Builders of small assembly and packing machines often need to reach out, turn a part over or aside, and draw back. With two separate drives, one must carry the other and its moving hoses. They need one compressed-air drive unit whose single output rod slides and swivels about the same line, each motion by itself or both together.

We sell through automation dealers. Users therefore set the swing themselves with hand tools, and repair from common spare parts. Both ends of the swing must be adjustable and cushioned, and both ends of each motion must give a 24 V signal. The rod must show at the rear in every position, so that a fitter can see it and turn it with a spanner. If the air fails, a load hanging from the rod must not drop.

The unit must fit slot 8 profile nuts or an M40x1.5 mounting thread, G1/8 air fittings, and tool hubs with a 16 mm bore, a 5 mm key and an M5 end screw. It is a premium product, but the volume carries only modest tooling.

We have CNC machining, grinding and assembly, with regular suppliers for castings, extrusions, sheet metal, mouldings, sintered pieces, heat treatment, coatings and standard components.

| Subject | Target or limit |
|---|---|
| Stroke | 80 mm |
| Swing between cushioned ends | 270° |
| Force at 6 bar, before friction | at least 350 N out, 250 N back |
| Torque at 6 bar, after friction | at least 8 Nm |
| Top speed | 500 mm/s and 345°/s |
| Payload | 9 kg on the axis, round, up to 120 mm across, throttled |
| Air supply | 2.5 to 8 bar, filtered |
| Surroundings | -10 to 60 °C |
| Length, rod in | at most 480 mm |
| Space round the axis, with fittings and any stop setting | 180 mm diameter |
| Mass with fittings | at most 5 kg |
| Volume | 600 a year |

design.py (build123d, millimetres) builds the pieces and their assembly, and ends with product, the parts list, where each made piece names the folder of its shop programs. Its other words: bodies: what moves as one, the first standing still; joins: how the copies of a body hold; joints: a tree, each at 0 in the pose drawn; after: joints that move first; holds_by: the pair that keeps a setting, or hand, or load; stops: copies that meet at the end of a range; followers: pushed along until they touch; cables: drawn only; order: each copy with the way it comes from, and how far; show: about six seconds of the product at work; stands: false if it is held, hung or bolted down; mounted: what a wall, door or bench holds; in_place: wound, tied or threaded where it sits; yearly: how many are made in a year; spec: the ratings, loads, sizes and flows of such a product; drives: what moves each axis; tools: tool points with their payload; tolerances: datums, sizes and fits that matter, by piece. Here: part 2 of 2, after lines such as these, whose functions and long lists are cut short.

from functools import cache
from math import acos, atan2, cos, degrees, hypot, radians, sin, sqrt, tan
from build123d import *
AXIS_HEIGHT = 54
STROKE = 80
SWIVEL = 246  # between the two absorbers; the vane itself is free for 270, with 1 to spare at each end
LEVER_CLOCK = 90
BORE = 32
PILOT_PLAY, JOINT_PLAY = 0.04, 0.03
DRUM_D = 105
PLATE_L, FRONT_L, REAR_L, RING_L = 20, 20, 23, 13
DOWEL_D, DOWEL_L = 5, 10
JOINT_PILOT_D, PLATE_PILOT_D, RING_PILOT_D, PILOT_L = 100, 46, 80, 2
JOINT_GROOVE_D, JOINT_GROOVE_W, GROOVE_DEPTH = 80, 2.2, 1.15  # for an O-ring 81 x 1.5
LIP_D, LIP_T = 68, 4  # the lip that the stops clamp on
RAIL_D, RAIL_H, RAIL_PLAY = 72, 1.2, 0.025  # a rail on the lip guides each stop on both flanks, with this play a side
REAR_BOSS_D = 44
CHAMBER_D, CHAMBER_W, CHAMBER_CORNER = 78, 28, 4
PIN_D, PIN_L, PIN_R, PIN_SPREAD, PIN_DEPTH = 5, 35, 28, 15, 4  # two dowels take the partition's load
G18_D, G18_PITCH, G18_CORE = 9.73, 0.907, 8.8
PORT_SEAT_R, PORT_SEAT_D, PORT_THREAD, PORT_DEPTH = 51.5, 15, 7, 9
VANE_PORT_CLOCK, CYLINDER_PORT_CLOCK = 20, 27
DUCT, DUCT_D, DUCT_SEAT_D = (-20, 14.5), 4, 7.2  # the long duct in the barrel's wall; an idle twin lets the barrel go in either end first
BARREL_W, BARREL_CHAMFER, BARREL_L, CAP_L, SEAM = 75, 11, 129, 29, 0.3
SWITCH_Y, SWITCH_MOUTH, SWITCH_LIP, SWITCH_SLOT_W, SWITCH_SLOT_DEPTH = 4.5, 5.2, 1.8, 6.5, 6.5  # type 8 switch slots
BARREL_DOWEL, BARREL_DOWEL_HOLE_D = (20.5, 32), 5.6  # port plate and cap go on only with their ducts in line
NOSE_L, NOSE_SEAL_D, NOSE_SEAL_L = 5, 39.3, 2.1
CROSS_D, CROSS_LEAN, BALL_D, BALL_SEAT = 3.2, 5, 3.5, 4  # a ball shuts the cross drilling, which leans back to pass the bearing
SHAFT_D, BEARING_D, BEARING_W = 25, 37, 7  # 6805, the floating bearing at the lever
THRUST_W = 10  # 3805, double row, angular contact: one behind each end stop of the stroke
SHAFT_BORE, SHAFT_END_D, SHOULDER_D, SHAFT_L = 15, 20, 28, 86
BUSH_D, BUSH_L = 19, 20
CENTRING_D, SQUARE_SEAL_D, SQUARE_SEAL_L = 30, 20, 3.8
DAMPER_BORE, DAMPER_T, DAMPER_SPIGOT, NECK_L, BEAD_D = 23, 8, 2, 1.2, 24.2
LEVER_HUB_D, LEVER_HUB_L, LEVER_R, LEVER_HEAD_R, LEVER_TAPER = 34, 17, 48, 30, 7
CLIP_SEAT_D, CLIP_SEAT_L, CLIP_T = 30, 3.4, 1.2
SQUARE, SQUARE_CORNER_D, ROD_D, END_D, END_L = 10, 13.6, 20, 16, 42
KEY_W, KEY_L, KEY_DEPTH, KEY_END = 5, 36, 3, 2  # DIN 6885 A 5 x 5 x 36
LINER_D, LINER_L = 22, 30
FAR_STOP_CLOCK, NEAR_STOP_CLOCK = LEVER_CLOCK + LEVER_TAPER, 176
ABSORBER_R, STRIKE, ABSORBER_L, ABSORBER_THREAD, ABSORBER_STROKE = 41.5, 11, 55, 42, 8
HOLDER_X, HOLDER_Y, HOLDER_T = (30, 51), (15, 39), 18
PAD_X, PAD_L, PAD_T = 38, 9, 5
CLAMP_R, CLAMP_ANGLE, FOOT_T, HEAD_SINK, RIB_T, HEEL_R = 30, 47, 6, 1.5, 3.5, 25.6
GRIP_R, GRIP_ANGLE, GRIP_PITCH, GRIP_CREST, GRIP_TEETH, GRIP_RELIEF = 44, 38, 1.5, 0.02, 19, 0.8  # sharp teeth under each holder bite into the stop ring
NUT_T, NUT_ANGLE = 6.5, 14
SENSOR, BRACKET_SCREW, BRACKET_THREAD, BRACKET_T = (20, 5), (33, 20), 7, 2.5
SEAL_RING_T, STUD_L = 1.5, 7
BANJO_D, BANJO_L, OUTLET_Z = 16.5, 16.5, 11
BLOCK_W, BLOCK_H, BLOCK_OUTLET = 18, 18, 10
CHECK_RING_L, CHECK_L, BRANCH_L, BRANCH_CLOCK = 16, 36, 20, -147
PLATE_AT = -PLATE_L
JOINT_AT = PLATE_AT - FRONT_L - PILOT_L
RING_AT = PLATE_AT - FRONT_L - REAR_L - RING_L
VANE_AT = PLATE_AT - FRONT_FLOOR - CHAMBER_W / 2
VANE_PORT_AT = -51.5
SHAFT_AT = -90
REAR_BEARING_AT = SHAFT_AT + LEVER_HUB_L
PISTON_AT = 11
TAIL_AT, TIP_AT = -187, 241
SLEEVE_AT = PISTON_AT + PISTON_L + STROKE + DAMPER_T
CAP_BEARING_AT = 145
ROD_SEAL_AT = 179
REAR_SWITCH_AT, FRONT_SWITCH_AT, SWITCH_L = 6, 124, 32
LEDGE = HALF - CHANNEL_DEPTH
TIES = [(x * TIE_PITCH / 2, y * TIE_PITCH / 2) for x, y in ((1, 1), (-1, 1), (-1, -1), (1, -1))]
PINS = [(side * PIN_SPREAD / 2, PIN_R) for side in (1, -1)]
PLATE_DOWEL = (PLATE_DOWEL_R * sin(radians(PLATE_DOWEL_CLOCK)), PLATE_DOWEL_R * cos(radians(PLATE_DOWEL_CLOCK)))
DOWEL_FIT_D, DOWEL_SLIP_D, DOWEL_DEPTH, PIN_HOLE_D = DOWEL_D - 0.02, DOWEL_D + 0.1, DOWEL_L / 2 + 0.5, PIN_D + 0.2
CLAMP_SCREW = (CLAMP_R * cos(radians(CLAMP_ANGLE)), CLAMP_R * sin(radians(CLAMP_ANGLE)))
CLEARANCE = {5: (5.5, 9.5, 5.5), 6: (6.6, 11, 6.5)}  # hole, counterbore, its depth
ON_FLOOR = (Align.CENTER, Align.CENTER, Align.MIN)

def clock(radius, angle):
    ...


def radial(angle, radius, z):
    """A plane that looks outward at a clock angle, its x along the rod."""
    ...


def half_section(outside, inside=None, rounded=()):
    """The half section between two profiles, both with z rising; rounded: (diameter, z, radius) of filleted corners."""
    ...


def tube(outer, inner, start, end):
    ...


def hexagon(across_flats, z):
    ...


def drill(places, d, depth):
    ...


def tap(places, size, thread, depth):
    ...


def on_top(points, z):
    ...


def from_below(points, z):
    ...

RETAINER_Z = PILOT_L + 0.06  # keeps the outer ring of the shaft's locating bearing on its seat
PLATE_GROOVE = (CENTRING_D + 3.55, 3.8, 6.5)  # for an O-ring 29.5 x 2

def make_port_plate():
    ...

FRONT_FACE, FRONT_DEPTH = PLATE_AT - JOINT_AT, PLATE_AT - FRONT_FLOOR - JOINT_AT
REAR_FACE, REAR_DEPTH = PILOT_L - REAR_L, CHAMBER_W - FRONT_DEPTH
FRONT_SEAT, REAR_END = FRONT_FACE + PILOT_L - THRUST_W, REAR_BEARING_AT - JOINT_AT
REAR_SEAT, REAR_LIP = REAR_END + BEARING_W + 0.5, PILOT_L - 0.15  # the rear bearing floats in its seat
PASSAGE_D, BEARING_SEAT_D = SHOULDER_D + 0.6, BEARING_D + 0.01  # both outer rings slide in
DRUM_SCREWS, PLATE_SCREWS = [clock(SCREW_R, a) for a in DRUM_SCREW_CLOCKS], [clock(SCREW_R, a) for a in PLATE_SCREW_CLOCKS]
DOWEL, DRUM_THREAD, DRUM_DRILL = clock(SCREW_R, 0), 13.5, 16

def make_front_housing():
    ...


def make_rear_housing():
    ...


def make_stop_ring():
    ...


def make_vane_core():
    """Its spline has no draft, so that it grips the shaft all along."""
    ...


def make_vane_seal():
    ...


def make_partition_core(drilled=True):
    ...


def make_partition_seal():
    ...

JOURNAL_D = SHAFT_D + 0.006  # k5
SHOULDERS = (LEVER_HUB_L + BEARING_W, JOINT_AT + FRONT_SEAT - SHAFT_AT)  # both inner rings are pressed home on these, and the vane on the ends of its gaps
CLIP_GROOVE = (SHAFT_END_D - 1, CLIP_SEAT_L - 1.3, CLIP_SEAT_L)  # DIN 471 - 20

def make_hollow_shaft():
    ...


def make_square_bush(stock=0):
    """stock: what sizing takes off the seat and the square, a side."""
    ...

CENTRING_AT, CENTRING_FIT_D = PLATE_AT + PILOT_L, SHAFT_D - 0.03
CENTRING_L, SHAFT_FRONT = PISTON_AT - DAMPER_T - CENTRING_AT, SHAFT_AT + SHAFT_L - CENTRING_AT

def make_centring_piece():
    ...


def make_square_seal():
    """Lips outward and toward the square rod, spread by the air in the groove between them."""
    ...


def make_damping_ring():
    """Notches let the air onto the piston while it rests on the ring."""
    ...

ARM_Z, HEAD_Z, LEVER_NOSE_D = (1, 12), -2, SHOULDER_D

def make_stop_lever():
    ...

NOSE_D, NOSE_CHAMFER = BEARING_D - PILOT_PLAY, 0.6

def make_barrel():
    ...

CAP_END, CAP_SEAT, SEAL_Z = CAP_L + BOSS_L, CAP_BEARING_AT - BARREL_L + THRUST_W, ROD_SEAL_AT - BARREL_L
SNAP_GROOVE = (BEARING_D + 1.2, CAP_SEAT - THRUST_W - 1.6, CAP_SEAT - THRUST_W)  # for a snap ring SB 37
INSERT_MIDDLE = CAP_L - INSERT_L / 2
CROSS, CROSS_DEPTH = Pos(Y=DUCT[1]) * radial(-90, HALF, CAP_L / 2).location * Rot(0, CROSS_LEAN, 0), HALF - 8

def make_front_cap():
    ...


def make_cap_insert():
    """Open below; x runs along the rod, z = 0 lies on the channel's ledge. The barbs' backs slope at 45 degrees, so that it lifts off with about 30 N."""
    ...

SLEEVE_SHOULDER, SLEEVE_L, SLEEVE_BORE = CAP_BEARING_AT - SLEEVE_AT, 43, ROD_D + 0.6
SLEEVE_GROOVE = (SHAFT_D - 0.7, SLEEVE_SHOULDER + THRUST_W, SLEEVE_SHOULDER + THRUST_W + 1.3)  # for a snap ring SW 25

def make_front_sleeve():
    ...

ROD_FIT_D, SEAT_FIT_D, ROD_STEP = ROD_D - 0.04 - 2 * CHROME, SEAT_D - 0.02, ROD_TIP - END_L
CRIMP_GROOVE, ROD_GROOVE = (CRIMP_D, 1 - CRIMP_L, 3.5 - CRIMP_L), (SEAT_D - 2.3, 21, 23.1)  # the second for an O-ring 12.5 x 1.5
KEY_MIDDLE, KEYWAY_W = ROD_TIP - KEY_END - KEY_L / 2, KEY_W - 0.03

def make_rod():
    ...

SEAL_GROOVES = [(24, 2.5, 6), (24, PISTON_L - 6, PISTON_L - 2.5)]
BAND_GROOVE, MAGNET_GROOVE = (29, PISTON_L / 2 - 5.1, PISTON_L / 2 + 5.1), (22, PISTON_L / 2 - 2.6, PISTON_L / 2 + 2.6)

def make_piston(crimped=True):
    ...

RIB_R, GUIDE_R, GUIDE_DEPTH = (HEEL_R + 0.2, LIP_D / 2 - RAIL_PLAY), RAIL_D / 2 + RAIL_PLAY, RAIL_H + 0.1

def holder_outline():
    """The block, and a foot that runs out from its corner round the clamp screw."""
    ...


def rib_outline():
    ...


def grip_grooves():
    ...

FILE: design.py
def make_far_stop_holder():
    with BuildPart() as holder:
        extrude(holder_outline(), amount=-HOLDER_T - PAD_T)
        with Locations((HOLDER_X[0], 0, -FOOT_T)):  # foot for the clamp screw
            Box(50, 100, 50, align=(Align.MAX, Align.CENTER, Align.MAX), mode=Mode.SUBTRACT)
        with Locations((PAD_X, 0, -HOLDER_T)):  # the pad that is left keeps the switch bracket from turning
            Box(50, 100, 50, align=(Align.MAX, Align.CENTER, Align.MAX), mode=Mode.SUBTRACT)
        with Locations((0, HOLDER_Y[0] + PAD_L, -HOLDER_T)):
            Box(120, 50, 50, align=(Align.CENTER, Align.MIN, Align.MAX), mode=Mode.SUBTRACT)
        extrude(rib_outline(), amount=RIB_T)  # runs in the stop ring's bore
        revolve(tube(2 * GUIDE_R, 2 * RIB_R[1], -GUIDE_DEPTH, 0), Axis.Z, mode=Mode.SUBTRACT)  # rides on the rail
        revolve(tube(2 * DRUM_D, 2 * GRIP_R, -GRIP_RELIEF, 0), Axis.Z, mode=Mode.SUBTRACT)  # only the toothed pad bears
        add(grip_grooves(), mode=Mode.SUBTRACT)
        drill(on_top([CLAMP_SCREW], RIB_T), CLEARANCE[5][0], RIB_T + FOOT_T)
        drill(from_below([CLAMP_SCREW], -FOOT_T), CLEARANCE[5][1], HEAD_SINK)
        drill([Pos(ABSORBER_R, HOLDER_Y[1], -HOLDER_T / 2) * Rot(-90, 0, 0)], 12, HOLDER_Y[1] - HOLDER_Y[0])  # M12x1
        tap(from_below([BRACKET_SCREW], -HOLDER_T), 3, BRACKET_THREAD, BRACKET_THREAD + 2)
    return holder.part


def make_near_stop_holder():
    with BuildPart() as holder:
        add(make_far_stop_holder())
        mirror(about=Plane.XZ, mode=Mode.REPLACE)
    return holder.part


def nut_outline(outer):
    spread = tan(radians(NUT_ANGLE))
    with BuildSketch() as outline:
        Circle(outer)
        Circle(REAR_BOSS_D / 2 + 0.2, mode=Mode.SUBTRACT)
        Polygon((0, 0), (DRUM_D, -DRUM_D * spread), (DRUM_D, DRUM_D * spread), align=None, mode=Mode.INTERSECT)
    return outline.sketch


NUT_R = RING_PILOT_D / 2 - 0.3


def make_clamp_nut():
    """The toe bears under the ring's lip and the heel on the holder's foot."""
    with BuildPart() as nut:
        extrude(nut_outline(NUT_R), amount=NUT_T)
        extrude(nut_outline(HEEL_R), amount=-LIP_T)
        drill(on_top([(CLAMP_R, 0)], NUT_T), 5, NUT_T)
    return nut.part


def bracket_outline():
    (x, y), reach = BRACKET_SCREW, PAD_X - BRACKET_SCREW[0] - 0.2
    with BuildSketch() as outline:
        with Locations(BRACKET_SCREW):
            RectangleRounded(2 * reach, 10, 1.5)
        with Locations(((x + SENSOR[0]) / 2, (y + SENSOR[1]) / 2)):
            SlotCenterToCenter(hypot(x - SENSOR[0], y - SENSOR[1]), 9, degrees(atan2(y - SENSOR[1], x - SENSOR[0])))
        with Locations(BRACKET_SCREW):
            Circle(1.7, mode=Mode.SUBTRACT)
        with Locations(SENSOR):
            Circle(2.6, mode=Mode.SUBTRACT)
    return outline.sketch


def make_switch_bracket():
    with BuildPart() as bracket:
        extrude(bracket_outline(), amount=BRACKET_T)
    return bracket.part


# ---------------------------------------------------------------- bought pieces


def make_turned(outside, inside=None):
    with BuildPart() as piece:
        revolve(half_section(outside, inside), Axis.Z)
    return piece.part


def make_ring(outer, inner, length, slit=0):
    with BuildPart() as ring:
        revolve(tube(outer, inner, 0, length), Axis.Z)
        if slit:
            Box(outer, slit, length, align=(Align.MIN, Align.CENTER, Align.MIN), mode=Mode.SUBTRACT)
    return ring.part


def make_inner_ring(width):
    return make_turned([(28.8, 0), (28.8, width)], [(SHAFT_D + 0.6, 0), (SHAFT_D, 0.3), (SHAFT_D, width - 0.3), (SHAFT_D + 0.6, width)])


def make_outer_ring(width):
    return make_turned([(BEARING_D - 0.6, 0), (BEARING_D, 0.3), (BEARING_D, width - 0.3), (BEARING_D - 0.6, width)], [(28.9, 0), (28.9, width)])


def make_magnet_half():
    """Two halves lie in the piston's groove, under the wear band."""
    with BuildPart() as half:
        revolve(tube(BAND_GROOVE[0] - 0.2, MAGNET_GROOVE[0] + 0.1, 0, 5), Axis.Z)
        split(bisect_by=Plane.YZ.offset(0.2))
    return half.part


def make_cap_screw(size, length):
    head, key = {3: (5.5, 2.5), 5: (8.5, 4), 6: (10, 5)}[size]
    with BuildPart() as screw:
        revolve(half_section([(0.8 * size, -length), (size, 0.1 * size - length), (size, 0), (head, 0), (head, 0.9 * size), (head - 0.2 * size, size)]), Axis.Z)
        extrude(hexagon(key, size), amount=-0.55 * size, mode=Mode.SUBTRACT)
    return screw.part


def make_dowel(d, length):
    return make_turned([(0.8 * d, 0), (d, 0.1 * d), (d, length - 0.1 * d), (0.8 * d, length)])


def make_set_screw():
    with BuildPart() as screw:
        revolve(half_section([(1.9, -5), (2.5, -4.7), (2.5, 0)]), Axis.Z)
        extrude(hexagon(1.3, 0), amount=-2, mode=Mode.SUBTRACT)
    return screw.part


def hex_head(across_flats, start, end):
    with BuildPart() as head:
        extrude(hexagon(across_flats, start), amount=end - start)
        edge, d = 0.06 * across_flats, 1.2 * across_flats
        revolve(half_section([(across_flats - 0.2, start), (d, start + edge), (d, end - edge), (across_flats - 0.2, end)]), Axis.Z, mode=Mode.INTERSECT)
    return head.part


def make_nut(size, across_flats, height):
    with BuildPart() as nut:
        add(hex_head(across_flats, 0, height))
        Hole(size / 2)
    return nut.part


def make_o_ring(bore, cord):
    with BuildPart() as ring:
        Torus((bore + cord) / 2, cord / 2)
    return ring.part


def make_ball():
    with BuildPart() as ball:
        Sphere(BALL_D / 2)
    return ball.part


def make_circlip():
    with BuildPart() as clip:
        with BuildSketch():
            with Locations((-0.5, 0)):
                Circle(11.6)
            with Locations((11.3, 2.7), (11.3, -2.7)):
                Circle(2.1)
                Circle(0.9, mode=Mode.SUBTRACT)
            Circle(CLIP_GROOVE[0] / 2, mode=Mode.SUBTRACT)
            Rectangle(15, 1.4, align=(Align.MIN, Align.CENTER), mode=Mode.SUBTRACT)
        extrude(amount=CLIP_T)
    return clip.part


def make_key():
    with BuildPart() as key:
        with BuildSketch():
            SlotOverall(KEY_L, KEY_W)
        extrude(amount=KEY_W)
    return key.part


def make_piston_seal():
    """A U-cup, its lips toward +z."""
    with BuildPart() as seal:
        revolve(half_section([(BORE - 0.4, 0), (BORE + 0.6, 2.9), (BORE, 3.25), (BORE - 1.8, 3.25), (28.6, 1.5)], [(24.2, 0), (23.6, 2.9), (24, 3.25), (25.8, 3.25), (27.2, 1.5)]), Axis.Z)
    return seal.part


def make_rod_seal():
    """Lips toward the chamber, and a wiper in front."""
    with BuildPart() as seal:
        revolve(half_section([(24.8, 2.6), (26, 0), (28.5, 0.3), (27.9, 7.2), (24, 7.2), (21.4, 10.5)], [(23.2, 2.6), (22, 0), (ROD_D - 0.7, 0.5), (ROD_D + 0.2, 5), (ROD_D + 1, 7.5), (ROD_D - 0.3, 10.5)]), Axis.Z)
    return seal.part


def make_reed_switch():
    """x runs from the screw's end to the lead's, z = 0 lies on the slot's floor."""
    with BuildPart() as switch:
        with BuildSketch(Plane.YZ):
            with Locations((0, 0.4)):
                RectangleRounded(SWITCH_SLOT_W - 0.3, SWITCH_SLOT_DEPTH - SWITCH_LIP - 0.4, 0.6, align=(Align.CENTER, Align.MIN))
            with Locations((0, 2)):
                Rectangle(SWITCH_MOUTH - 0.2, SWITCH_SLOT_DEPTH - 2.1, align=(Align.CENTER, Align.MIN))
        extrude(amount=SWITCH_L)
        drill(on_top([(3, 0)], SWITCH_SLOT_DEPTH), 2.5, SWITCH_SLOT_DEPTH)
        drill(on_top([(23, 0)], SWITCH_SLOT_DEPTH), 2, 0.4)  # window of the lamp
    return switch.part


def make_cable_tie():
    with BuildPart() as tie:
        with BuildSketch():
            SlotCenterToCenter(3, 4.8)
            with Locations((-5.5, 0)):
                RectangleRounded(4.4, 4.4, 0.6)
            SlotCenterToCenter(3, 3, mode=Mode.SUBTRACT)
        extrude(amount=1.3, both=True)
    return tie.part


SENSOR_L = 40


def make_inductive_switch():
    """z = 0 is the sensing face; M5x0.5, a sleeve, and an M8 plug with three pins."""
    with BuildPart() as switch:
        revolve(half_section([(4.4, 0), (5, 0.3), (5, 21), (6.8, 22), (6.8, 33), (7.6, 33.4), (7.6, 35), (6.6, 35.3), (6.6, 36.3), (7.4, 36.6), (7.4, SENSOR_L - 0.6), (6.6, SENSOR_L)]), Axis.Z)
        drill(on_top([(0, 0)], SENSOR_L), 5.4, 5)
        with Locations((0, 0, SENSOR_L - 5)):
            with PolarLocations(1.6, 3, 0, 270):
                Cylinder(0.5, 4, align=ON_FLOOR)
    return switch.part


def make_throttle_screw():
    """The hollow screw of a banjo flow control; z = 0 lies on the sealing ring."""
    top = BANJO_L + 7.5
    with BuildPart() as screw:
        revolve(half_section([(G18_D - 1, -STUD_L), (G18_D, 0.5 - STUD_L), (G18_D, BANJO_L), (13, BANJO_L), (13, top - 1), (9, top - 1), (8.4, top)]), Axis.Z)
        add(hex_head(14, BANJO_L, top - 1.5))
        drill(on_top([(0, 0)], top), 6, 6)
        drill(from_below([(0, 0)], -STUD_L), 4.5, STUD_L + OUTLET_Z + 2)
        with Locations(Pos(Z=OUTLET_Z) * Rot(0, 90, 0)):
            Cylinder(1.6, BANJO_D, mode=Mode.SUBTRACT)
    return screw.part


def make_throttle_needle():
    with BuildPart() as needle:
        Cylinder(3, 3, align=ON_FLOOR)
        with Locations((0, 0, 3)):
            Box(7, 1, 2.4, mode=Mode.SUBTRACT)
    return needle.part


OUTLET = Pos(Z=OUTLET_Z) * Rot(0, 90, 0)
NIPPLE_L = 23.5


def make_throttle_ring():
    with BuildPart() as ring:
        revolve(half_section([(BANJO_D - 1.4, 0), (BANJO_D, 0.7), (BANJO_D, BANJO_L - 0.7), (BANJO_D - 1.4, BANJO_L)]).rotate(Axis.Z, 180), Axis.Z)
        add(OUTLET * make_turned([(8.5, 0), (8.5, 10.5), (8, 10.5), (8, 16), (4.2, 16), (4.2, NIPPLE_L - 2.5), (4.8, NIPPLE_L - 2), (3.8, NIPPLE_L)]))
        revolve(half_section([(G18_D, 0), (G18_D, OUTLET_Z - 2), (12.5, OUTLET_Z - 2), (12.5, OUTLET_Z + 2), (G18_D, OUTLET_Z + 2), (G18_D, BANJO_L)]), Axis.Z, mode=Mode.SUBTRACT)
        drill([OUTLET * Pos(Z=NIPPLE_L)], 2.9, NIPPLE_L)
    return ring.part


def make_union_nut():
    with BuildPart() as nut:
        revolve(half_section([(10, 0), (10.6, 0.3), (10.6, 9), (9.4, 9.8)], [(8, 0), (8, 7), (6.2, 8), (6.2, 9.8)]), Axis.Z)
        with BuildSketch(Plane.XY.offset(3.6)):
            with PolarLocations(5.5, 6, 30):
                RectangleRounded(1.8, 2, 0.5)
        extrude(amount=5.4)
    return nut.part


BLOCK_SIDE = Pos(BLOCK_W / 2, 0, BLOCK_OUTLET) * Rot(0, 90, 0)


def make_elbow_block():
    with BuildPart() as block:
        with BuildSketch():
            Rectangle(BLOCK_W, BLOCK_W)
        extrude(amount=BLOCK_H)
        revolve(half_section([(BLOCK_W - 0.4, 0), (23, 1.5), (23, BLOCK_H - 1.5), (BLOCK_W - 0.4, BLOCK_H)]), Axis.Z, mode=Mode.INTERSECT)
        revolve(half_section([(G18_D - 1, -STUD_L), (G18_D, 0.5 - STUD_L), (G18_D, 0)]), Axis.Z)
        drill(from_below([(0, 0)], -STUD_L), 5, STUD_L + BLOCK_OUTLET)
        drill([BLOCK_SIDE], G18_D, PORT_THREAD)
        drill([BLOCK_SIDE], G18_CORE, BLOCK_W / 2 + 3)
    return block.part


def make_check_screw():
    """The hollow screw of the piloted check valve, with its M5 pilot port."""
    with BuildPart() as screw:
        revolve(half_section([(G18_D - 1, -STUD_L), (G18_D, 0.5 - STUD_L), (G18_D, CHECK_RING_L), (12, CHECK_RING_L), (12, CHECK_L - 0.8), (10.4, CHECK_L)]), Axis.Z)
        add(hex_head(13, CHECK_RING_L, CHECK_RING_L + 6.5))
        drill(from_below([(0, 0)], -STUD_L), 4.5, STUD_L + CHECK_RING_L / 2 + 2)
        with Locations(Pos(Z=CHECK_RING_L / 2) * Rot(0, 90, 0)):
            Cylinder(1.8, 20, mode=Mode.SUBTRACT)
        drill(on_top([(0, 0)], CHECK_L), 5, 6)
    return screw.part


BRANCH = Pos(BRANCH_L, 0, CHECK_RING_L / 2) * Rot(0, 90, 0)


def make_check_ring():
    middle = CHECK_RING_L / 2
    with BuildPart() as ring:
        revolve(half_section([(13.4, 0), (14.4, 0.5), (14.4, CHECK_RING_L - 0.5), (13.4, CHECK_RING_L)]).rotate(Axis.Z, 180), Axis.Z)
        add(BRANCH * make_turned([(9, -BRANCH_L), (9, -12), (14, -10), (14, -0.5), (13, 0)]))
        revolve(half_section([(G18_D, 0), (G18_D, middle - 2), (12, middle - 2), (12, middle + 2), (G18_D, middle + 2), (G18_D, CHECK_RING_L)]), Axis.Z, mode=Mode.SUBTRACT)
        drill([BRANCH], G18_D, PORT_THREAD)
        drill([BRANCH], 3.6, BRANCH_L)
    return ring.part


M5_FITTING_L, ELBOW_CORNER, ELBOW_LEG = 6, 5, 12


def make_m5_fitting(female):
    """A hexagon with an M5 stud: the extension, or the push-in elbow's own nipple."""
    with BuildPart() as fitting:
        add(hex_head(7 if female else 8, 0.6, M5_FITTING_L))
        revolve(half_section([(5, -3.5), (5, 0), (6.4, 0), (6.4, 1)]), Axis.Z)
        if female:
            drill(on_top([(0, 0)], M5_FITTING_L), 5, 4.5)
        else:  # the elbow snaps over this spigot
            revolve(half_section([(4, M5_FITTING_L), (4, M5_FITTING_L + 1.5), (4.8, M5_FITTING_L + 1.5), (4, M5_FITTING_L + 2.8)]), Axis.Z)
        Hole(1.1)
    return fitting.part


ELBOW_MOUTH = Pos(ELBOW_LEG, 0, ELBOW_CORNER) * Rot(0, 90, 0)


def make_push_in_elbow():
    with BuildPart() as elbow:
        revolve(half_section([(7.6, 0), (7.6, ELBOW_CORNER + 3.8)], rounded=[(7.6, ELBOW_CORNER + 3.8, 2.5)]).rotate(Axis.Z, 180), Axis.Z)
        add(ELBOW_MOUTH * make_turned([(7, -ELBOW_LEG), (7, -8), (9.4, -7), (9.4, 0)]))
        revolve(half_section([(4, 0), (4, 1.5), (4.8, 1.5), (4, 2.8), (2.2, 2.8), (2.2, ELBOW_CORNER + 1.5)]), Axis.Z, mode=Mode.SUBTRACT)
        drill([ELBOW_MOUTH], 2.2, ELBOW_LEG)
        add(ELBOW_MOUTH * make_turned([(6.8, -5), (6.8, -3), (5.6, -3), (5.6, 0)]), mode=Mode.SUBTRACT)
    return elbow.part


def make_release_ring():
    return make_turned([(6.8, -5), (6.8, -3), (5.6, -3), (5.6, 0.8), (10.4, 0.8), (10.4, 2)], [(4.1, -5), (4.1, 2)])


# ---------------------------------------------------------------- places


def station(x, angle=90):
    """On the rod's line, a piece's own x turned to a clock angle."""
    return Plane(origin=(x, 0, AXIS_HEIGHT), x_dir=(0, 1, 0), z_dir=(1, 0, 0)).location * Rot(0, 0, 90 - angle)


def outward(angle, radius, x):
    return station(0) * radial(angle, radius, x).location


def spot(place):
    return [round(v, 3) for v in place.position]


def way(place, sign=1):
    return [round(sign * v, 5) for v in Plane(place).z_dir]


FLIP = Rot(180, 0, 0)
STOPS = [(station(RING_AT, FAR_STOP_CLOCK), 1), (station(RING_AT, NEAR_STOP_CLOCK), -1)]
ABSORBERS = [stop * Pos(ABSORBER_R, hand * STRIKE, -HOLDER_T / 2) * Rot(-hand * 90, 0, 0) for stop, hand in STOPS]
SENSORS = [stop * Pos(SENSOR[0], hand * SENSOR[1], -HOLDER_T) * FLIP for stop, hand in STOPS]
SENSOR_FACE = SHAFT_AT + ARM_Z[0] - 0.6 - RING_AT + HOLDER_T
THRUST_BEARINGS = [station(JOINT_AT + FRONT_SEAT), station(CAP_BEARING_AT)]
DOWELS = [station(JOINT_AT - DOWEL_L + DOWEL_DEPTH) * Pos(*DOWEL), station(PLATE_AT - DOWEL_DEPTH) * Pos(*PLATE_DOWEL),
          station(-DOWEL_DEPTH) * Pos(*BARREL_DOWEL), station(BARREL_L - DOWEL_L + DOWEL_DEPTH) * Pos(*BARREL_DOWEL)]
PORTS = [outward(-VANE_PORT_CLOCK, PORT_SEAT_R, VANE_PORT_AT), outward(VANE_PORT_CLOCK, PORT_SEAT_R, VANE_PORT_AT),
         outward(CYLINDER_PORT_CLOCK, PORT_SEAT_R, PLATE_AT / 2), outward(-CYLINDER_PORT_CLOCK, PORT_SEAT_R, PLATE_AT / 2)]
ON_RING = Pos(Z=SEAL_RING_T)
BLOCK = PORTS[3] * ON_RING
CHECK = BLOCK * BLOCK_SIDE * ON_RING * Rot(0, 0, 180 - CYLINDER_PORT_CLOCK - BRANCH_CLOCK)
PILOT = BLOCK * BLOCK_SIDE * ON_RING * Pos(Z=CHECK_L)
ELBOW = PILOT * Pos(Z=2 * M5_FITTING_L)
THROTTLES = [PORTS[0] * ON_RING * Rot(0, 0, 30), PORTS[1] * ON_RING * Rot(0, 0, -30), PORTS[2] * ON_RING, CHECK * BRANCH * ON_RING * Rot(0, 0, 180)]
SWITCHES = [Pos(REAR_SWITCH_AT, SWITCH_Y, AXIS_HEIGHT + LEDGE - SWITCH_SLOT_DEPTH), Pos(FRONT_SWITCH_AT, -SWITCH_Y, AXIS_HEIGHT + LEDGE - SWITCH_SLOT_DEPTH) * Rot(0, 0, 180)]
TIE = Pos(66, -10, AXIS_HEIGHT + 59) * Rot(20, 26, 0)

if __name__ == "__main__":
    thrust_inner, thrust_outer, dowel = make_inner_ring(THRUST_W), make_outer_ring(THRUST_W), make_dowel(DOWEL_D, DOWEL_L)
    damping_ring, piston_seal, bracket, clamp_nut = make_damping_ring(), make_piston_seal(), make_switch_bracket(), make_clamp_nut()
    nose_ring, duct_ring, sealing_ring = make_o_ring(BEARING_D, 1.5), make_o_ring(DUCT_D, 1.5), make_ring(13.5, 9.9, SEAL_RING_T)
    barrel_screw, cap_screw, plate_screw, drum_screw = make_cap_screw(6, 25), make_cap_screw(6, 35), make_cap_screw(5, 25), make_cap_screw(5, 40)
    clamp_screw, bracket_screw, set_screw = make_cap_screw(5, 14), make_cap_screw(3, 8), make_set_screw()
    absorber = make_turned([(11, 0), (12, 0.5), (12, ABSORBER_THREAD), (10.5, ABSORBER_THREAD + 0.7), (10.5, ABSORBER_L - 0.5), (9.5, ABSORBER_L)], [(4.06, 0), (4.06, 20), (0, 20), (0, ABSORBER_L)])
    plunger, magnet_half, partition_pin = make_turned([(3.4, 0), (4, 0.3), (4, 20)]), make_magnet_half(), make_dowel(PIN_D, PIN_L)
    absorber_nut, sensor_nut, sensor, reed_switch = make_nut(12, 15, 4), make_nut(5, 7, 2.5), make_inductive_switch(), make_reed_switch()
    throttle_screw, throttle_ring, needle, union_nut = make_throttle_screw(), make_throttle_ring(), make_throttle_needle(), make_union_nut()
    assembly = Compound(children=[
        station(0) * make_barrel(),  # Barrel-1
        station(BARREL_L) * make_front_cap(),  # Front cap-1
        Pos(BARREL_L + INSERT_MIDDLE, 0, AXIS_HEIGHT + LEDGE) * make_cap_insert(),  # Cap insert-1
        station(PLATE_AT) * make_port_plate(),  # Port plate-1
        station(JOINT_AT) * make_front_housing(),  # Front vane housing-1
        station(JOINT_AT) * make_rear_housing(),  # Rear vane housing-1
        station(RING_AT) * make_stop_ring(),  # Stop ring-1
        station(VANE_AT, 0) * make_partition_core(),  # Partition core-1
        station(VANE_AT, 0) * make_partition_seal(),  # Partition seal-1
        station(SHAFT_AT, LEVER_CLOCK) * make_hollow_shaft(),  # Hollow shaft-1
        station(VANE_AT, LEVER_CLOCK) * make_vane_core(),  # Vane core-1
        station(VANE_AT, LEVER_CLOCK) * make_vane_seal(),  # Vane seal-1
        station(SHAFT_AT + SHAFT_L - BUSH_L, LEVER_CLOCK) * make_square_bush(),  # Square bush-1
        station(SHAFT_AT + SHAFT_L, LEVER_CLOCK) * make_square_seal(),  # Square seal-1
        station(CENTRING_AT) * make_centring_piece(),  # Centring piece-1
        station(SHAFT_AT, LEVER_CLOCK) * make_stop_lever(),  # Stop lever-1
        station(SHAFT_AT + CLIP_SEAT_L - CLIP_T) * make_circlip(),  # Lever circlip-1
        station(PISTON_AT - DAMPER_T) * damping_ring,  # Damping ring-1
        station(SLEEVE_AT) * FLIP * damping_ring,  # Damping ring-2
        station(SLEEVE_AT) * make_front_sleeve(),  # Front sleeve-1
        station(SLEEVE_AT + SLEEVE_L - LINER_L) * make_ring(LINER_D, ROD_D, LINER_L),  # Sleeve liner-1
        station(CAP_BEARING_AT - 1.5) * make_ring(SNAP_GROOVE[0], SNAP_GROOVE[0] - 4.6, 1.5, 4),  # Bearing snap ring-1
        station(CAP_BEARING_AT + THRUST_W) * make_ring(SLEEVE_GROOVE[0] + 3, SLEEVE_GROOVE[0], 1.2, 3),  # Sleeve snap ring-1
        station(REAR_BEARING_AT) * make_inner_ring(BEARING_W),  # Bearing inner ring-1
        station(REAR_BEARING_AT) * make_outer_ring(BEARING_W),  # Bearing outer ring-1
        *[place * thrust_inner for place in THRUST_BEARINGS],  # Angular bearing inner ring
        *[place * thrust_outer for place in THRUST_BEARINGS],  # Angular bearing outer ring
        station(PISTON_AT, LEVER_CLOCK) * make_rod(),  # Rod-1
        station(PISTON_AT) * make_piston(),  # Piston-1
        station(PISTON_AT + SEAL_GROOVES[0][2] - 0.1) * FLIP * piston_seal,  # Piston seal-1
        station(PISTON_AT + SEAL_GROOVES[1][1] + 0.1) * piston_seal,  # Piston seal-2
        station(PISTON_AT + BAND_GROOVE[1] + 0.1) * make_ring(BORE - 0.1, BAND_GROOVE[0], 10, 1.5),  # Wear band-1
        *[station(PISTON_AT + MAGNET_GROOVE[1] + 0.1, angle) * magnet_half for angle in (0, 180)],  # Magnet half
        outward(LEVER_CLOCK, END_D / 2 - KEY_DEPTH, PISTON_AT + KEY_MIDDLE) * make_key(),  # Key-1
        station(ROD_SEAL_AT + 0.1) * make_rod_seal(),  # Rod seal-1
        station(PISTON_AT + (ROD_GROOVE[1] + ROD_GROOVE[2]) / 2) * make_o_ring(12.5, 1.5),  # Piston O-ring-1
        station(JOINT_AT + GROOVE_DEPTH / 2) * make_o_ring(JOINT_GROOVE_D + 1, 1.5),  # Housing O-ring-1
        station(PLATE_AT + (PLATE_GROOVE[1] + PLATE_GROOVE[2]) / 2) * make_o_ring(CENTRING_D - 0.5, 2),  # Shaft seal-1
        *[station(x) * nose_ring for x in (-NOSE_SEAL_L / 2, BARREL_L + NOSE_SEAL_L / 2)],  # Barrel O-ring
        *[station(x) * Pos(*DUCT) * duct_ring for x in (-GROOVE_DEPTH / 2, BARREL_L + GROOVE_DEPTH / 2)],  # Duct O-ring
        station(BARREL_L) * CROSS * Pos(Z=-BALL_D / 2 - 0.1) * make_ball(),  # Duct ball-1
        *[place * dowel for place in DOWELS],  # Dowel
        *[station(VANE_AT - PIN_L / 2) * Pos(*p) * partition_pin for p in PINS],  # Partition pin
        *[station(PLATE_AT + CLEARANCE[6][2]) * Pos(*p) * FLIP * barrel_screw for p in TIES],  # Barrel screw
        *[station(BARREL_L + CAP_L - CLEARANCE[6][2]) * Pos(*p) * cap_screw for p in TIES],  # Cap screw
        *[station(-CLEARANCE[5][2]) * Pos(*p) * plate_screw for p in PLATE_SCREWS],  # Plate screw
        *[station(RING_AT + CLEARANCE[5][2]) * Pos(*p) * FLIP * drum_screw for p in DRUM_SCREWS],  # Drum screw
        STOPS[0][0] * make_far_stop_holder(),  # Far stop holder-1
        STOPS[1][0] * make_near_stop_holder(),  # Near stop holder-1
        *[stop * Pos(Z=LIP_T) * Rot(0, 0, hand * CLAMP_ANGLE) * clamp_nut for stop, hand in STOPS],  # Clamp nut
        *[stop * Pos(CLAMP_SCREW[0], hand * CLAMP_SCREW[1], HEAD_SINK - FOOT_T) * FLIP * clamp_screw for stop, hand in STOPS],  # Clamp screw
        *[place * absorber for place in ABSORBERS],  # Shock absorber
        ABSORBERS[0] * plunger,  # Absorber plunger-1
        ABSORBERS[1] * Pos(Z=-ABSORBER_STROKE) * plunger,  # Absorber plunger-2
        *[place * Pos(Z=HOLDER_Y[1] - STRIKE + 4 * k) * Rot(0, 0, 8 * k) * absorber_nut for place in ABSORBERS for k in (0, 1)],  # Absorber nut
        STOPS[0][0] * Pos(Z=-HOLDER_T - BRACKET_T) * bracket,  # Switch bracket-1
        STOPS[1][0] * Pos(Z=-HOLDER_T) * FLIP * bracket,  # Switch bracket-2
        *[stop * Pos(BRACKET_SCREW[0], hand * BRACKET_SCREW[1], -HOLDER_T - BRACKET_T) * FLIP * bracket_screw for stop, hand in STOPS],  # Bracket screw
        *[place * Pos(Z=-SENSOR_FACE) * sensor for place in SENSORS],  # Inductive switch
        *[place * Pos(Z=z) * sensor_nut for place in SENSORS for z in (-2.5, BRACKET_T)],  # Switch nut
        *[place * reed_switch for place in SWITCHES],  # Reed switch
        *[place * Pos(3, 0, 5) * set_screw for place in SWITCHES],  # Switch set screw
        TIE * make_cable_tie(),  # Cable tie-1
        *[place * sealing_ring for place in (*PORTS, BLOCK * BLOCK_SIDE, CHECK * BRANCH)],  # Sealing ring
        *[place * throttle_screw for place in THROTTLES],  # Flow control screw
        *[place * throttle_ring for place in THROTTLES],  # Flow control ring
        *[place * Pos(Z=BANJO_L + 1.5) * Rot(0, 0, 35) * needle for place in THROTTLES],  # Flow control needle
        *[place * OUTLET * Pos(Z=10.5) * union_nut for place in THROTTLES],  # Union nut
        BLOCK * make_elbow_block(),  # Elbow block-1
        CHECK * make_check_screw(),  # Check valve screw-1
        CHECK * make_check_ring(),  # Check valve ring-1
        PILOT * make_m5_fitting(True),  # Pilot extension-1
        PILOT * Pos(Z=M5_FITTING_L) * make_m5_fitting(False),  # Pilot elbow nipple-1
        ELBOW * make_push_in_elbow(),  # Pilot elbow-1
        ELBOW * ELBOW_MOUTH * make_release_ring(),  # Release ring-1
    ])


def copies(name, *numbers):
    return [f"{name}-{n}" for n in numbers]


def thread(male, d, pitch, start, end):
    return {"male": male, "d": d, "pitch": pitch, "from": list(start), "to": list(end)}


def made(folder, material, finish, **more):
    return {"folder": folder, "material": material, "finish": finish, **more}


def bought(name, material, finish, **more):
    return {"bought": name, "material": material, "finish": finish, **more}


def put(names, direction=None, travel=30):
    names = [names] if isinstance(names, str) else names
    return {"put": names, "from": direction, "travel": travel} if direction else {"put": names}


def group(name, *steps):
    return {"group": name, "steps": list(steps)}


def fitted(d, z, fit, **more):
    return {"at": [0, d / 2, z], "size": fit, "position": 0.03, **more}


def placed(d, z, place, **more):
    return {"at": [0, d / 2, z], "place": place, **more}


def drawing(*features):
    return {"general": "ISO 2768-mK", "features": list(features)}


def bearing(name, n):
    return copies(f"{name} inner ring", n) + copies(f"{name} outer ring", n)


def throttle(n):
    return [f"{name}-{n}" for name in ("Flow control screw", "Flow control ring", "Flow control needle", "Union nut")]


def stop_set(n, holder):
    return [holder, *copies("Absorber nut", 2 * n - 1, 2 * n), *copies("Switch nut", 2 * n - 1, 2 * n),
            *[f"{name}-{n}" for name in ("Clamp nut", "Clamp screw", "Shock absorber", "Switch bracket", "Bracket screw", "Inductive switch")]]


def stop_steps(n, holder):
    """A stop is clamped on the ring while both sides of the lip are open; from then on its screw is only slackened, and keeps the nut."""
    tail = way(ABSORBERS[n - 1])
    return [group(f"stop {n}", put(holder), put([f"Shock absorber-{n}", f"Absorber plunger-{n}"], tail, 50), put(f"Absorber nut-{2 * n - 1}", tail), put(f"Absorber nut-{2 * n}", tail)),
            put(f"@stop {n}", REAR), put(f"Clamp nut-{n}", FRONT), put(f"Clamp screw-{n}", REAR)]


def switch_steps(n):
    return [group(f"switch {n}", put(f"Inductive switch-{n}"), put(f"Switch nut-{2 * n}", FRONT), put(f"Switch bracket-{n}", FRONT), put(f"Switch nut-{2 * n - 1}", FRONT)),
            put(f"@switch {n}", REAR), put(f"Bracket screw-{n}", REAR)]


def lead(n, *points):
    start, side = SWITCHES[n] * Pos(SWITCH_L, 0, 3.5), TIE * Pos(X=3 * n - 1.5)
    return {"d": 2.9, "finish": "black rubber", "through": [["frame", spot(start), [1 - 2 * n, 0, 0]], *[["frame", [x, y, AXIS_HEIGHT + z], heading] for (x, y, z), heading in points],
                                                            ["frame", spot(side), way(TIE)], ["frame", spot(side * Pos(0.5 + 1.5 * n, 0, 14)), way(TIE * Rot(0, 6 + 8 * n, 0))]]}


FRONT, REAR, UP, DOWN = [1, 0, 0], [-1, 0, 0], [0, 0, 1], [0, 0, -1]
CENTRE = [0, 0, AXIS_HEIGHT]
ALUMINIUM, ANODISED, NICKEL, SEAL = "aluminium 6061-T6", "aluminium", "nickel", "#2f6f8f plastic"
STUD = thread(True, G18_D, G18_PITCH, (0, 0, 0), (0, 0, -STUD_L))
M5_STUD = thread(True, 5, 0.8, (0, 0, 0), (0, 0, -3.5))
THROTTLE, CHECK_VALVE = "one-way flow control valve G1/8, banjo, exhaust throttling, for 4 mm tube", "piloted check valve G1/8, banjo, pilot M5"
PUSH_IN, ABSORBER = "push-in elbow M5 for 4 mm tube", "hydraulic shock absorber M12x1, 8 mm stroke, 3 J, spring return"
# Both 3805 are shut in and take the pneumatic grease; the air of the front chamber passes through the sleeve's.
ANGULAR = "double-row angular contact ball bearing 3805 C3, open, 25 x 37 x 10"
WIDEST = SWIVEL / 2  # each stop this far from the bottom; a little further, and the absorbers' tails meet
FAR_OPEN, NEAR_OPEN = 180 - WIDEST - LEVER_CLOCK, 180 + WIDEST - NEAR_STOP_CLOCK - LEVER_TAPER
SET_SWING = NEAR_STOP_CLOCK + LEVER_TAPER - LEVER_CLOCK

product = {
    "name": "Pneumatic swivel-linear drive unit, 32 mm bore, 80 mm stroke, 270 degrees",
    "yearly": 600,
    "pieces": {
        "Barrel": made("barrel", "aluminium 6063-T6", ANODISED),
        "Front cap": made("front_cap", ALUMINIUM, ANODISED),

        "Cap insert": made("cap_insert", "PA6", "#1f7fc4 plastic"),
        "Port plate": made("port_plate", ALUMINIUM, ANODISED),
        "Front vane housing": made("front_vane_housing", ALUMINIUM, ANODISED),
        "Rear vane housing": made("rear_vane_housing", ALUMINIUM, ANODISED),
        "Stop ring": made("stop_ring", ALUMINIUM, ANODISED),
        "Partition core": made("partition_core", "PA6-GF30", "dark grey plastic"),
        "Partition seal": made("partition_seal", "TPU", SEAL),
        "Hollow shaft": made("hollow_shaft", "alloy steel 42CrMo4", "steel"),
        "Vane core": made("vane_core", "PA6-GF30", "dark grey plastic"),
        "Vane seal": made("vane_seal", "TPU", SEAL),
        "Square bush": made("square_bush", "sintered bronze", "bronze"),
        "Square seal": made("square_seal", "TPU", SEAL),
        "Centring piece": made("centring_piece", "alloy steel 42CrMo4", "chrome"),
        "Stop lever": made("stop_lever", "steel C45", "blackened steel"),
        "Damping ring": made("damping_ring", "TPU", SEAL),
        "Front sleeve": made("front_sleeve", "stainless steel 303", "stainless steel"),
        "Rod": made("rod", "alloy steel 42CrMo4", "steel"),
        "Piston": made("piston", ALUMINIUM, "aluminium", set=True),
        "Far stop holder": made("far_stop_holder", "alloy steel 42CrMo4", NICKEL, threads=[thread(False, 12, 1, *[(ABSORBER_R, y, -HOLDER_T / 2) for y in HOLDER_Y[::-1]])]),
        "Near stop holder": made("near_stop_holder", "alloy steel 42CrMo4", NICKEL, threads=[thread(False, 12, 1, *[(ABSORBER_R, -y, -HOLDER_T / 2) for y in HOLDER_Y[::-1]])]),
        "Clamp nut": made("clamp_nut", "alloy steel 42CrMo4", "zinc steel"),
        "Switch bracket": made("switch_bracket", "structural steel S355", "zinc steel"),
        "Bearing inner ring": {"bought": "BEARING 6805"},
        "Bearing outer ring": {"bought": "BEARING 6805"},
        "Angular bearing inner ring": bought(ANGULAR, "bearing steel 100Cr6", "steel", grams=12),
        "Angular bearing outer ring": bought(ANGULAR, "bearing steel 100Cr6", "steel", grams=21),
        "Sleeve liner": bought("wrapped bronze bush 20 x 22 x 30", "phosphor bronze", "bronze"),
        "Lever circlip": bought("circlip DIN 471 - 20 x 1.2", "spring steel", "blackened steel", flexible=True),
        "Bearing snap ring": bought("bore snap ring SB 37", "spring steel", "blackened steel", flexible=True),
        "Sleeve snap ring": bought("shaft snap ring SW 25", "spring steel", "blackened steel", flexible=True),
        "Piston seal": bought("pneumatic piston lip seal 32 x 24 x 3.25, polyurethane, 16 bar", "TPU", SEAL),
        "Rod seal": bought("pneumatic rod seal with wiper 20 x 28 x 7, polyurethane, 16 bar", "TPU", SEAL),
        "Wear band": bought("slit piston guide ring 32 x 29 x 10", "acetal (POM)", "white plastic", flexible=True),
        "Magnet half": bought("piston magnet half ring 29 x 22 x 5, polyamide-bonded NdFeB, Br 0.6 T", "PA6", "#3a3028 plastic", grams=3.6),
        "Key": bought("parallel key DIN 6885 A 5 x 5 x 36", "steel C45", "steel"),
        "Piston O-ring": {"bought": "ORING 12.5x1.5", "material": "rubber NBR"},
        "Housing O-ring": {"bought": "ORING 81x1.5", "material": "rubber NBR"},
        "Shaft seal": {"bought": "ORING 29.5x2", "material": "rubber NBR"},
        "Barrel O-ring": {"bought": "ORING 37x1.5", "material": "rubber NBR"},
        "Duct O-ring": {"bought": "ORING 4x1.5", "material": "rubber NBR"},
        "Duct ball": {"bought": "BALL 3.5"},
        "Dowel": {"bought": "ISO2338 5x10"},
        "Partition pin": {"bought": "ISO2338 5x35"},
        # The clamp screws go in dry at 8 Nm and press the holders' teeth into the ring with 3.5 kN, which holds over 70 Nm; the other cap screws take medium thread lock.
        "Barrel screw": {"bought": "ISO4762 M6x25"},
        "Cap screw": {"bought": "ISO4762 M6x35"},
        "Plate screw": {"bought": "ISO4762 M5x25"},
        "Drum screw": {"bought": "ISO4762 M5x40"},
        "Clamp screw": {"bought": "ISO4762 M5x14", "finish": "zinc steel"},
        "Bracket screw": {"bought": "ISO4762 M3x8", "finish": "zinc steel"},
        "Switch set screw": {"bought": "ISO4026 M2.5x5"},
        "Shock absorber": bought(ABSORBER, "steel C45", NICKEL, grams=30, threads=[thread(True, 12, 1, (0, 0, ABSORBER_THREAD), (0, 0, 0))]),
        "Absorber plunger": bought(ABSORBER, "steel C45", "steel"),
        "Absorber nut": bought("lock nut M12x1, 15 across flats", "steel C45", NICKEL, threads=[thread(False, 12, 1, (0, 0, 0), (0, 0, 4))]),
        "Inductive switch": bought("inductive proximity sensor M5x0.5, 24 V PNP, with M8 plug", "brass C360", NICKEL, grams=6, threads=[thread(True, 5, 0.5, (0, 0, 21), (0, 0, 0))]),
        "Switch nut": bought("lock nut M5x0.5, 7 across flats", "brass C360", NICKEL, threads=[thread(False, 5, 0.5, (0, 0, 0), (0, 0, 2.5))]),
        "Reed switch": bought("reed position sensor for slot 8, 24 V 0.5 A, with lead", "PA6", "#22385c plastic", grams=3,
                              threads=[thread(False, 2.5, 0.45, (3, 0, SWITCH_SLOT_DEPTH - 0.1), (3, 0, 0.4))]),
        "Cable tie": bought("cable tie 2.5 mm", "PA6", "#e8e4cc plastic"),
        "Sealing ring": bought("sealing ring G1/8", "PA6", "dark grey plastic"),
        "Flow control screw": bought(THROTTLE, "brass C360", NICKEL, threads=[STUD, thread(False, 6, 0.5, (0, 0, BANJO_L + 7.5), (0, 0, BANJO_L + 1.5))]),
        "Flow control ring": bought(THROTTLE, "zinc", NICKEL, threads=[thread(True, 8, 0.75, spot(OUTLET * Pos(Z=10.5)), spot(OUTLET * Pos(Z=16)))]),
        "Flow control needle": bought(THROTTLE, "brass C360", "brass", threads=[thread(True, 6, 0.5, (0, 0, 3), (0, 0, 0))]),
        "Union nut": bought(THROTTLE, ALUMINIUM, "aluminium", threads=[thread(False, 8, 0.75, (0, 0, 0), (0, 0, 7))]),
        "Elbow block": bought("elbow fitting G1/8 male to G1/8 female", ALUMINIUM, "#1558b0 paint",
                              threads=[STUD, thread(False, G18_D, G18_PITCH, spot(BLOCK_SIDE), spot(BLOCK_SIDE * Pos(Z=-PORT_THREAD)))]),
        "Check valve screw": bought(CHECK_VALVE, ALUMINIUM, "aluminium", threads=[STUD, thread(False, 5, 0.8, (0, 0, CHECK_L), (0, 0, CHECK_L - 6))]),
        "Check valve ring": bought(CHECK_VALVE, "zinc", NICKEL, threads=[thread(False, G18_D, G18_PITCH, spot(BRANCH), spot(BRANCH * Pos(Z=-PORT_THREAD)))]),
        "Pilot extension": bought("extension fitting M5 male to M5 female", "brass C360", NICKEL, threads=[M5_STUD, thread(False, 5, 0.8, (0, 0, M5_FITTING_L), (0, 0, M5_FITTING_L - 4.5))]),
        "Pilot elbow nipple": bought(PUSH_IN, "brass C360", NICKEL, threads=[M5_STUD]),
        "Pilot elbow": bought(PUSH_IN, "PBT-GF30", "black plastic"),
        "Release ring": bought(PUSH_IN, "acetal (POM)", "#2f7fd8 plastic"),
    },
    "bodies": {
        "frame": ["Barrel-1"],
        "vane": ["Hollow shaft-1", "Vane core-1", "Vane seal-1", "Square bush-1", "Square seal-1", "Centring piece-1", "Damping ring-1", "Stop lever-1", "Lever circlip-1",
                 "Bearing inner ring-1", "Angular bearing inner ring-1"],
        "rod": ["Rod-1", "Piston-1", "Piston O-ring-1", *copies("Piston seal", 1, 2), "Wear band-1", *copies("Magnet half", 1, 2), "Key-1"],
        "sleeve": ["Front sleeve-1", "Sleeve liner-1", "Damping ring-2", "Angular bearing inner ring-2", "Sleeve snap ring-1"],
        "far stop": stop_set(1, "Far stop holder-1"),
        "near stop": stop_set(2, "Near stop holder-1"),
        "far plunger": ["Absorber plunger-1"],
        "near plunger": ["Absorber plunger-2"],
    },
    "joins": [
        ["Vane seal-1", "Vane core-1", "overmould"], ["Partition seal-1", "Partition core-1", "overmould"], ["Vane core-1", "Hollow shaft-1", "press"],
        ["Square bush-1", "Hollow shaft-1", "press"], ["Centring piece-1", "Hollow shaft-1", "press"], ["Piston-1", "Rod-1", "crimp"], ["Key-1", "Rod-1", "press"],
        ["Damping ring-1", "Centring piece-1", "snap"], ["Damping ring-2", "Front sleeve-1", "snap"], ["Sleeve liner-1", "Front sleeve-1", "press"],
        ["Bearing inner ring-1", "Hollow shaft-1", "press"], ["Angular bearing inner ring-1", "Hollow shaft-1", "press"], ["Angular bearing inner ring-2", "Front sleeve-1", "press"],
        ["Dowel-1", "Front vane housing-1", "press"], ["Dowel-2", "Front vane housing-1", "press"], ["Dowel-3", "Port plate-1", "press"], ["Dowel-4", "Front cap-1", "press"],
        ["Duct ball-1", "Front cap-1", "press"], ["Cap insert-1", "Front cap-1", "snap"],
    ],
    "joints": [
        # The widest swing between the two absorbers, which can be set anywhere within the vane's 270 degrees
        {"name": "swivel", "type": "hinge", "on": "frame", "moves": "vane", "at": CENTRE, "axis": REAR, "range": [FAR_OPEN, SET_SWING + NEAR_OPEN],
         "after": {"far stop setting": FAR_OPEN, "near stop setting": NEAR_OPEN}},
        {"name": "stroke", "type": "slide", "on": "vane", "moves": "rod", "at": CENTRE, "axis": FRONT, "range": [0, STROKE]},
        {"name": "sleeve", "type": "hinge", "on": "frame", "moves": "sleeve", "at": [CAP_BEARING_AT, 0, AXIS_HEIGHT], "axis": REAR},
        {"name": "far stop setting", "type": "hinge", "on": "frame", "moves": "far stop", "at": [RING_AT, 0, AXIS_HEIGHT], "axis": REAR, "range": [-158, 0], "holds_by": ["Far stop holder-1", "Stop ring-1"]},
        {"name": "near stop setting", "type": "hinge", "on": "frame", "moves": "near stop", "at": [RING_AT, 0, AXIS_HEIGHT], "axis": REAR, "range": [-82, 158], "holds_by": ["Near stop holder-1", "Stop ring-1"]},
        {"name": "far plunger", "type": "slide", "on": "far stop", "moves": "far plunger", "at": spot(ABSORBERS[0]), "axis": way(ABSORBERS[0], -1), "range": [0, ABSORBER_STROKE]},
        {"name": "near plunger", "type": "slide", "on": "near stop", "moves": "near plunger", "at": spot(ABSORBERS[1]), "axis": way(ABSORBERS[1], -1), "range": [-ABSORBER_STROKE, 0]},
    ],
    "stops": [{"joint": "stroke", "at": 0, "between": ["Piston-1", "Damping ring-1"]}, {"joint": "stroke", "at": STROKE, "between": ["Piston-1", "Damping ring-2"]},
              {"joint": "swivel", "at": FAR_OPEN, "between": ["Stop lever-1", "Shock absorber-1"]}, {"joint": "swivel", "at": SET_SWING + NEAR_OPEN, "between": ["Stop lever-1", "Shock absorber-2"]}],
    "followers": [{"joint": "far plunger", "between": ["Absorber plunger-1", "Stop lever-1"], "toward": 1}, {"joint": "near plunger", "between": ["Absorber plunger-2", "Stop lever-1"], "toward": 1}],
    # Rated at 6 bar, peak at 8, both before friction. The stroke's figures are outward; it pulls back with 294 and 392 N
    "drives": [{"joint": "swivel", "by": ["Rear vane housing-1", "Vane core-1"], "rated": 10, "peak": 13.3, "speed": 345},
               {"joint": "stroke", "by": ["Barrel-1", "Piston-1"], "with": "swivel", "rated": 422, "peak": 563, "speed": 500}],
    # The full payload must be compact about the rod and run throttled, well below the top speeds
    "tools": [{"on": "Rod-1", "at": [TIP_AT, 0, AXIS_HEIGHT], "payload_kg": 9}],
    # Air, 2.5 to 8 bar, from one outside 5/3 valve, closed in the middle, for each axis: flow controls 1 and 2 feed the vane, 3 pushes the rod out,
    # 4 draws it back through the check valve. The stop button cuts the valves' coils: both chambers of each drive are shut in, and each stops where it is.
    # The check valve's pilot elbow is teed to the supply ahead of the valves, so it shuts only when the air fails, and then holds a hanging rod.
    # Behind that tee, a plain check valve in the feed of the stroke's valve keeps the load from sinking as the supply fades.
    # For service, the load is set down and all four lines are bled while the pilot is still fed.
    "cables": [lead(0, ((50, 3, 31), [0.7, -0.25, 0.7])), lead(1, ((76, -4.5, 27), [-0.85, 0, 0.5]), ((65.5, -6, 44), [0, -0.2, 1]))],
    "order": [
        put("Front vane housing-1"), put(["Housing O-ring-1", "Dowel-1"], REAR), put("Dowel-2", FRONT),
        group("vane", put("Vane core-1"), {"put": ["Vane seal-1"], "in_place": "poured"}),
        group("partition", put("Partition core-1"), {"put": ["Partition seal-1"], "in_place": "poured"}),
        # Chamber, bore, rod and all lips take pneumatic grease. Each bearing is pressed on by its inner ring, with the shaft's other end on the anvil.
        group("shaft", put("Hollow shaft-1"), put("Square bush-1", FRONT), put("@vane", FRONT, 60), put("@partition", UP)),
        put("@shaft", REAR, 50), put(copies("Partition pin", 1, 2), REAR, 40), put(bearing("Angular bearing", 1), FRONT),
        put("Rear vane housing-1", REAR, 60), put(bearing("Bearing", 1), REAR),
        put("Square seal-1", FRONT), put("Centring piece-1", FRONT), put("Damping ring-1", FRONT),
        group("ring", put("Stop ring-1"), *stop_steps(1, "Far stop holder-1"), *stop_steps(2, "Near stop holder-1")),
        put("@ring", REAR, 40), put(copies("Drum screw", 1, 2, 3, 4), REAR, 50), put("Stop lever-1", REAR), put("Lever circlip-1", REAR),
        group("barrel", put("Port plate-1"), put(["Shaft seal-1", "Barrel O-ring-1", "Duct O-ring-1", "Dowel-3"], FRONT), put("Barrel-1", FRONT), put(copies("Barrel screw", 1, 2, 3, 4), REAR, 40)),
        put("@barrel", FRONT, 40), put(copies("Plate screw", 1, 2, 3, 4), FRONT, 40),
        group("rod", put("Rod-1"), put("Piston O-ring-1", REAR, 230), put("Piston-1", REAR, 240), put("Magnet half-1", UP), put("Magnet half-2", DOWN),
              put("Wear band-1", REAR, 230), put("Piston seal-1", REAR, 230), put("Piston seal-2", FRONT, 230)),
        put("@rod", FRONT, 330),
        group("sleeve", put("Front sleeve-1"), put("Sleeve liner-1", FRONT, 40), put(bearing("Angular bearing", 2), FRONT), put("Sleeve snap ring-1", FRONT), put("Damping ring-2", REAR)),
        group("cap", put("Front cap-1"), put("Duct ball-1", way(station(0) * CROSS)), put("Rod seal-1", FRONT), put("@sleeve", REAR, 50), put("Bearing snap ring-1", REAR, 40),
              put(["Barrel O-ring-2", "Duct O-ring-2", "Dowel-4"], REAR, 20)),
        put("@cap", FRONT, 130), put(copies("Cap screw", 1, 2, 3, 4), FRONT, 45), put("Key-1", [0, 1, 0]),
        *switch_steps(1), *switch_steps(2),
        {"put": ["Reed switch-1"], "path": [[128, 0, 0], [0, 0, 30]]}, {"put": ["Reed switch-2"], "path": [[42, 0, 0], [0, 0, 30]]}, put(copies("Switch set screw", 1, 2), UP),
        put("Cap insert-1", UP), {"put": ["Cable tie-1"], "in_place": "tied"},
        *[step for n in (1, 2, 3) for step in (put(f"Sealing ring-{n}", way(PORTS[n - 1])), put(throttle(n), way(PORTS[n - 1])))],
        put("Sealing ring-4", way(BLOCK)), put("Elbow block-1", way(BLOCK)), put("Sealing ring-5", FRONT), put(["Check valve screw-1", "Check valve ring-1"], FRONT),
        put("Sealing ring-6", way(THROTTLES[3])), put(throttle(4), way(THROTTLES[3])),
        put("Pilot extension-1", FRONT, 10), put(["Pilot elbow nipple-1", "Pilot elbow-1", "Release ring-1"], FRONT, 6),
    ],
    "show": [
        {"move": {"stroke": STROKE}, "seconds": 0.6}, {"move": {"stroke": 0}, "seconds": 0.6},
        {"move": {"swivel": SET_SWING}, "seconds": 0.7}, {"move": {"stroke": STROKE}, "seconds": 0.6},
        # A stop is moved by hand, with the air off and its clamp screw slackened
        {"move": {"near stop setting": NEAR_OPEN}, "seconds": 0.8}, {"move": {"swivel": SET_SWING + NEAR_OPEN, "stroke": 0}, "seconds": 0.9},
        {"move": {"swivel": 0, "stroke": STROKE}, "seconds": 1.2}, {"move": {"stroke": 0, "near stop setting": 0}, "seconds": 0.8},
    ],
    "stands": False,
    "mounted": ["Barrel-1"],
    "tolerances": {
        "Front vane housing": drawing(fitted(JOINT_PILOT_D - JOINT_PLAY, PILOT_L / 2, "h6"), fitted(CHAMBER_D, FRONT_DEPTH / 4, "H7", ra=0.4), placed(CHAMBER_D - 20, FRONT_DEPTH, 0.03, ra=0.4),
                                      fitted(BEARING_SEAT_D, FRONT_SEAT + 3, "JS6", ra=0.8), placed(BEARING_D - 2, FRONT_SEAT, 0.02), placed(DRUM_D - 30, FRONT_FACE, 0.02),
                                      fitted(PLATE_PILOT_D - PILOT_PLAY, FRONT_FACE + PILOT_L / 2, "h7")),
        "Rear vane housing": drawing(fitted(JOINT_PILOT_D, PILOT_L / 2, "H7"), fitted(CHAMBER_D, -REAR_DEPTH / 4, "H7", ra=0.4), placed(CHAMBER_D - 20, -REAR_DEPTH, 0.03, ra=0.4),
                                     fitted(BEARING_SEAT_D, REAR_SEAT - 3, "JS6", ra=0.8), fitted(RING_PILOT_D - PILOT_PLAY, REAR_FACE - PILOT_L / 2, "h7")),
        "Port plate": drawing(fitted(PLATE_PILOT_D, PILOT_L / 2, "H7"), placed(BEARING_D - 2, RETAINER_Z, 0.02), fitted(BEARING_D, PLATE_L - NOSE_L + 1, "H7")),
        "Stop ring": drawing(fitted(RING_PILOT_D, RING_L - 1, "H7"), fitted(LIP_D, LIP_T / 2, "H7"), fitted(RAIL_D, -RAIL_H / 2, "h7")),
        "Hollow shaft": drawing(fitted(JOURNAL_D, SHOULDERS[0] - 3, "js5", ra=0.8), fitted(JOURNAL_D, SHOULDERS[1] + 5, "js5", ra=0.8), fitted(BUSH_D, SHAFT_L - BUSH_L + 5, "H5"),
                                placed(SHOULDER_D - 1, SHOULDERS[0], 0.03), placed(SHOULDER_D - 1, SHOULDERS[1], 0.03)),
        "Centring piece": drawing(fitted(CENTRING_FIT_D, SHAFT_FRONT / 2, "JS7")),
        "Barrel": drawing(fitted(BORE, BARREL_L / 2, "H9", ra=0.4), *[fitted(NOSE_D, z, "h8", position=0.05) for z in (-NOSE_L / 2, BARREL_L + NOSE_L / 2)]),
        "Front cap": drawing(fitted(BEARING_D, CAP_SEAT - THRUST_W / 2, "H7", ra=0.8)),
        "Rod": drawing(fitted(ROD_FIT_D, ROD_STEP / 2, "h7", ra=0.2), fitted(END_D, KEY_MIDDLE, "h7", ra=0.8)),
    },
    "spec": {
        "grams": 4150,
        "size": [TIP_AT - TAIL_AT, None, None],
        "celsius": [-10, 60],
        "mates": [["Front cap-1", "M40x1.5"], ["Rod-1", "M5"]],
        # The barrel's figure is the front chamber's peak, throttled under a hanging load
        "loads": [{"in": "Barrel-1", "bar": 13.4}, {"in": "Rear vane housing-1", "bar": 8}, {"on": "Rod-1", "newtons": 563, "way": REAR, "at": [TIP_AT, 0, AXIS_HEIGHT]}],
        "flows": [{"of": "air", "bar": 8, "bore": 2.8, "in": spot(THROTTLES[n] * OUTLET * Pos(Z=NIPPLE_L - 1)), "out": spot(station(x) * Pos(*clock(r, angle)))}
                  for n, x, r, angle in ((0, VANE_AT, 28, -90), (1, VANE_AT, 28, 45), (2, PISTON_AT - 5, 15.5, 90), (3, BARREL_L / 2, 13, 90))],
    },
}
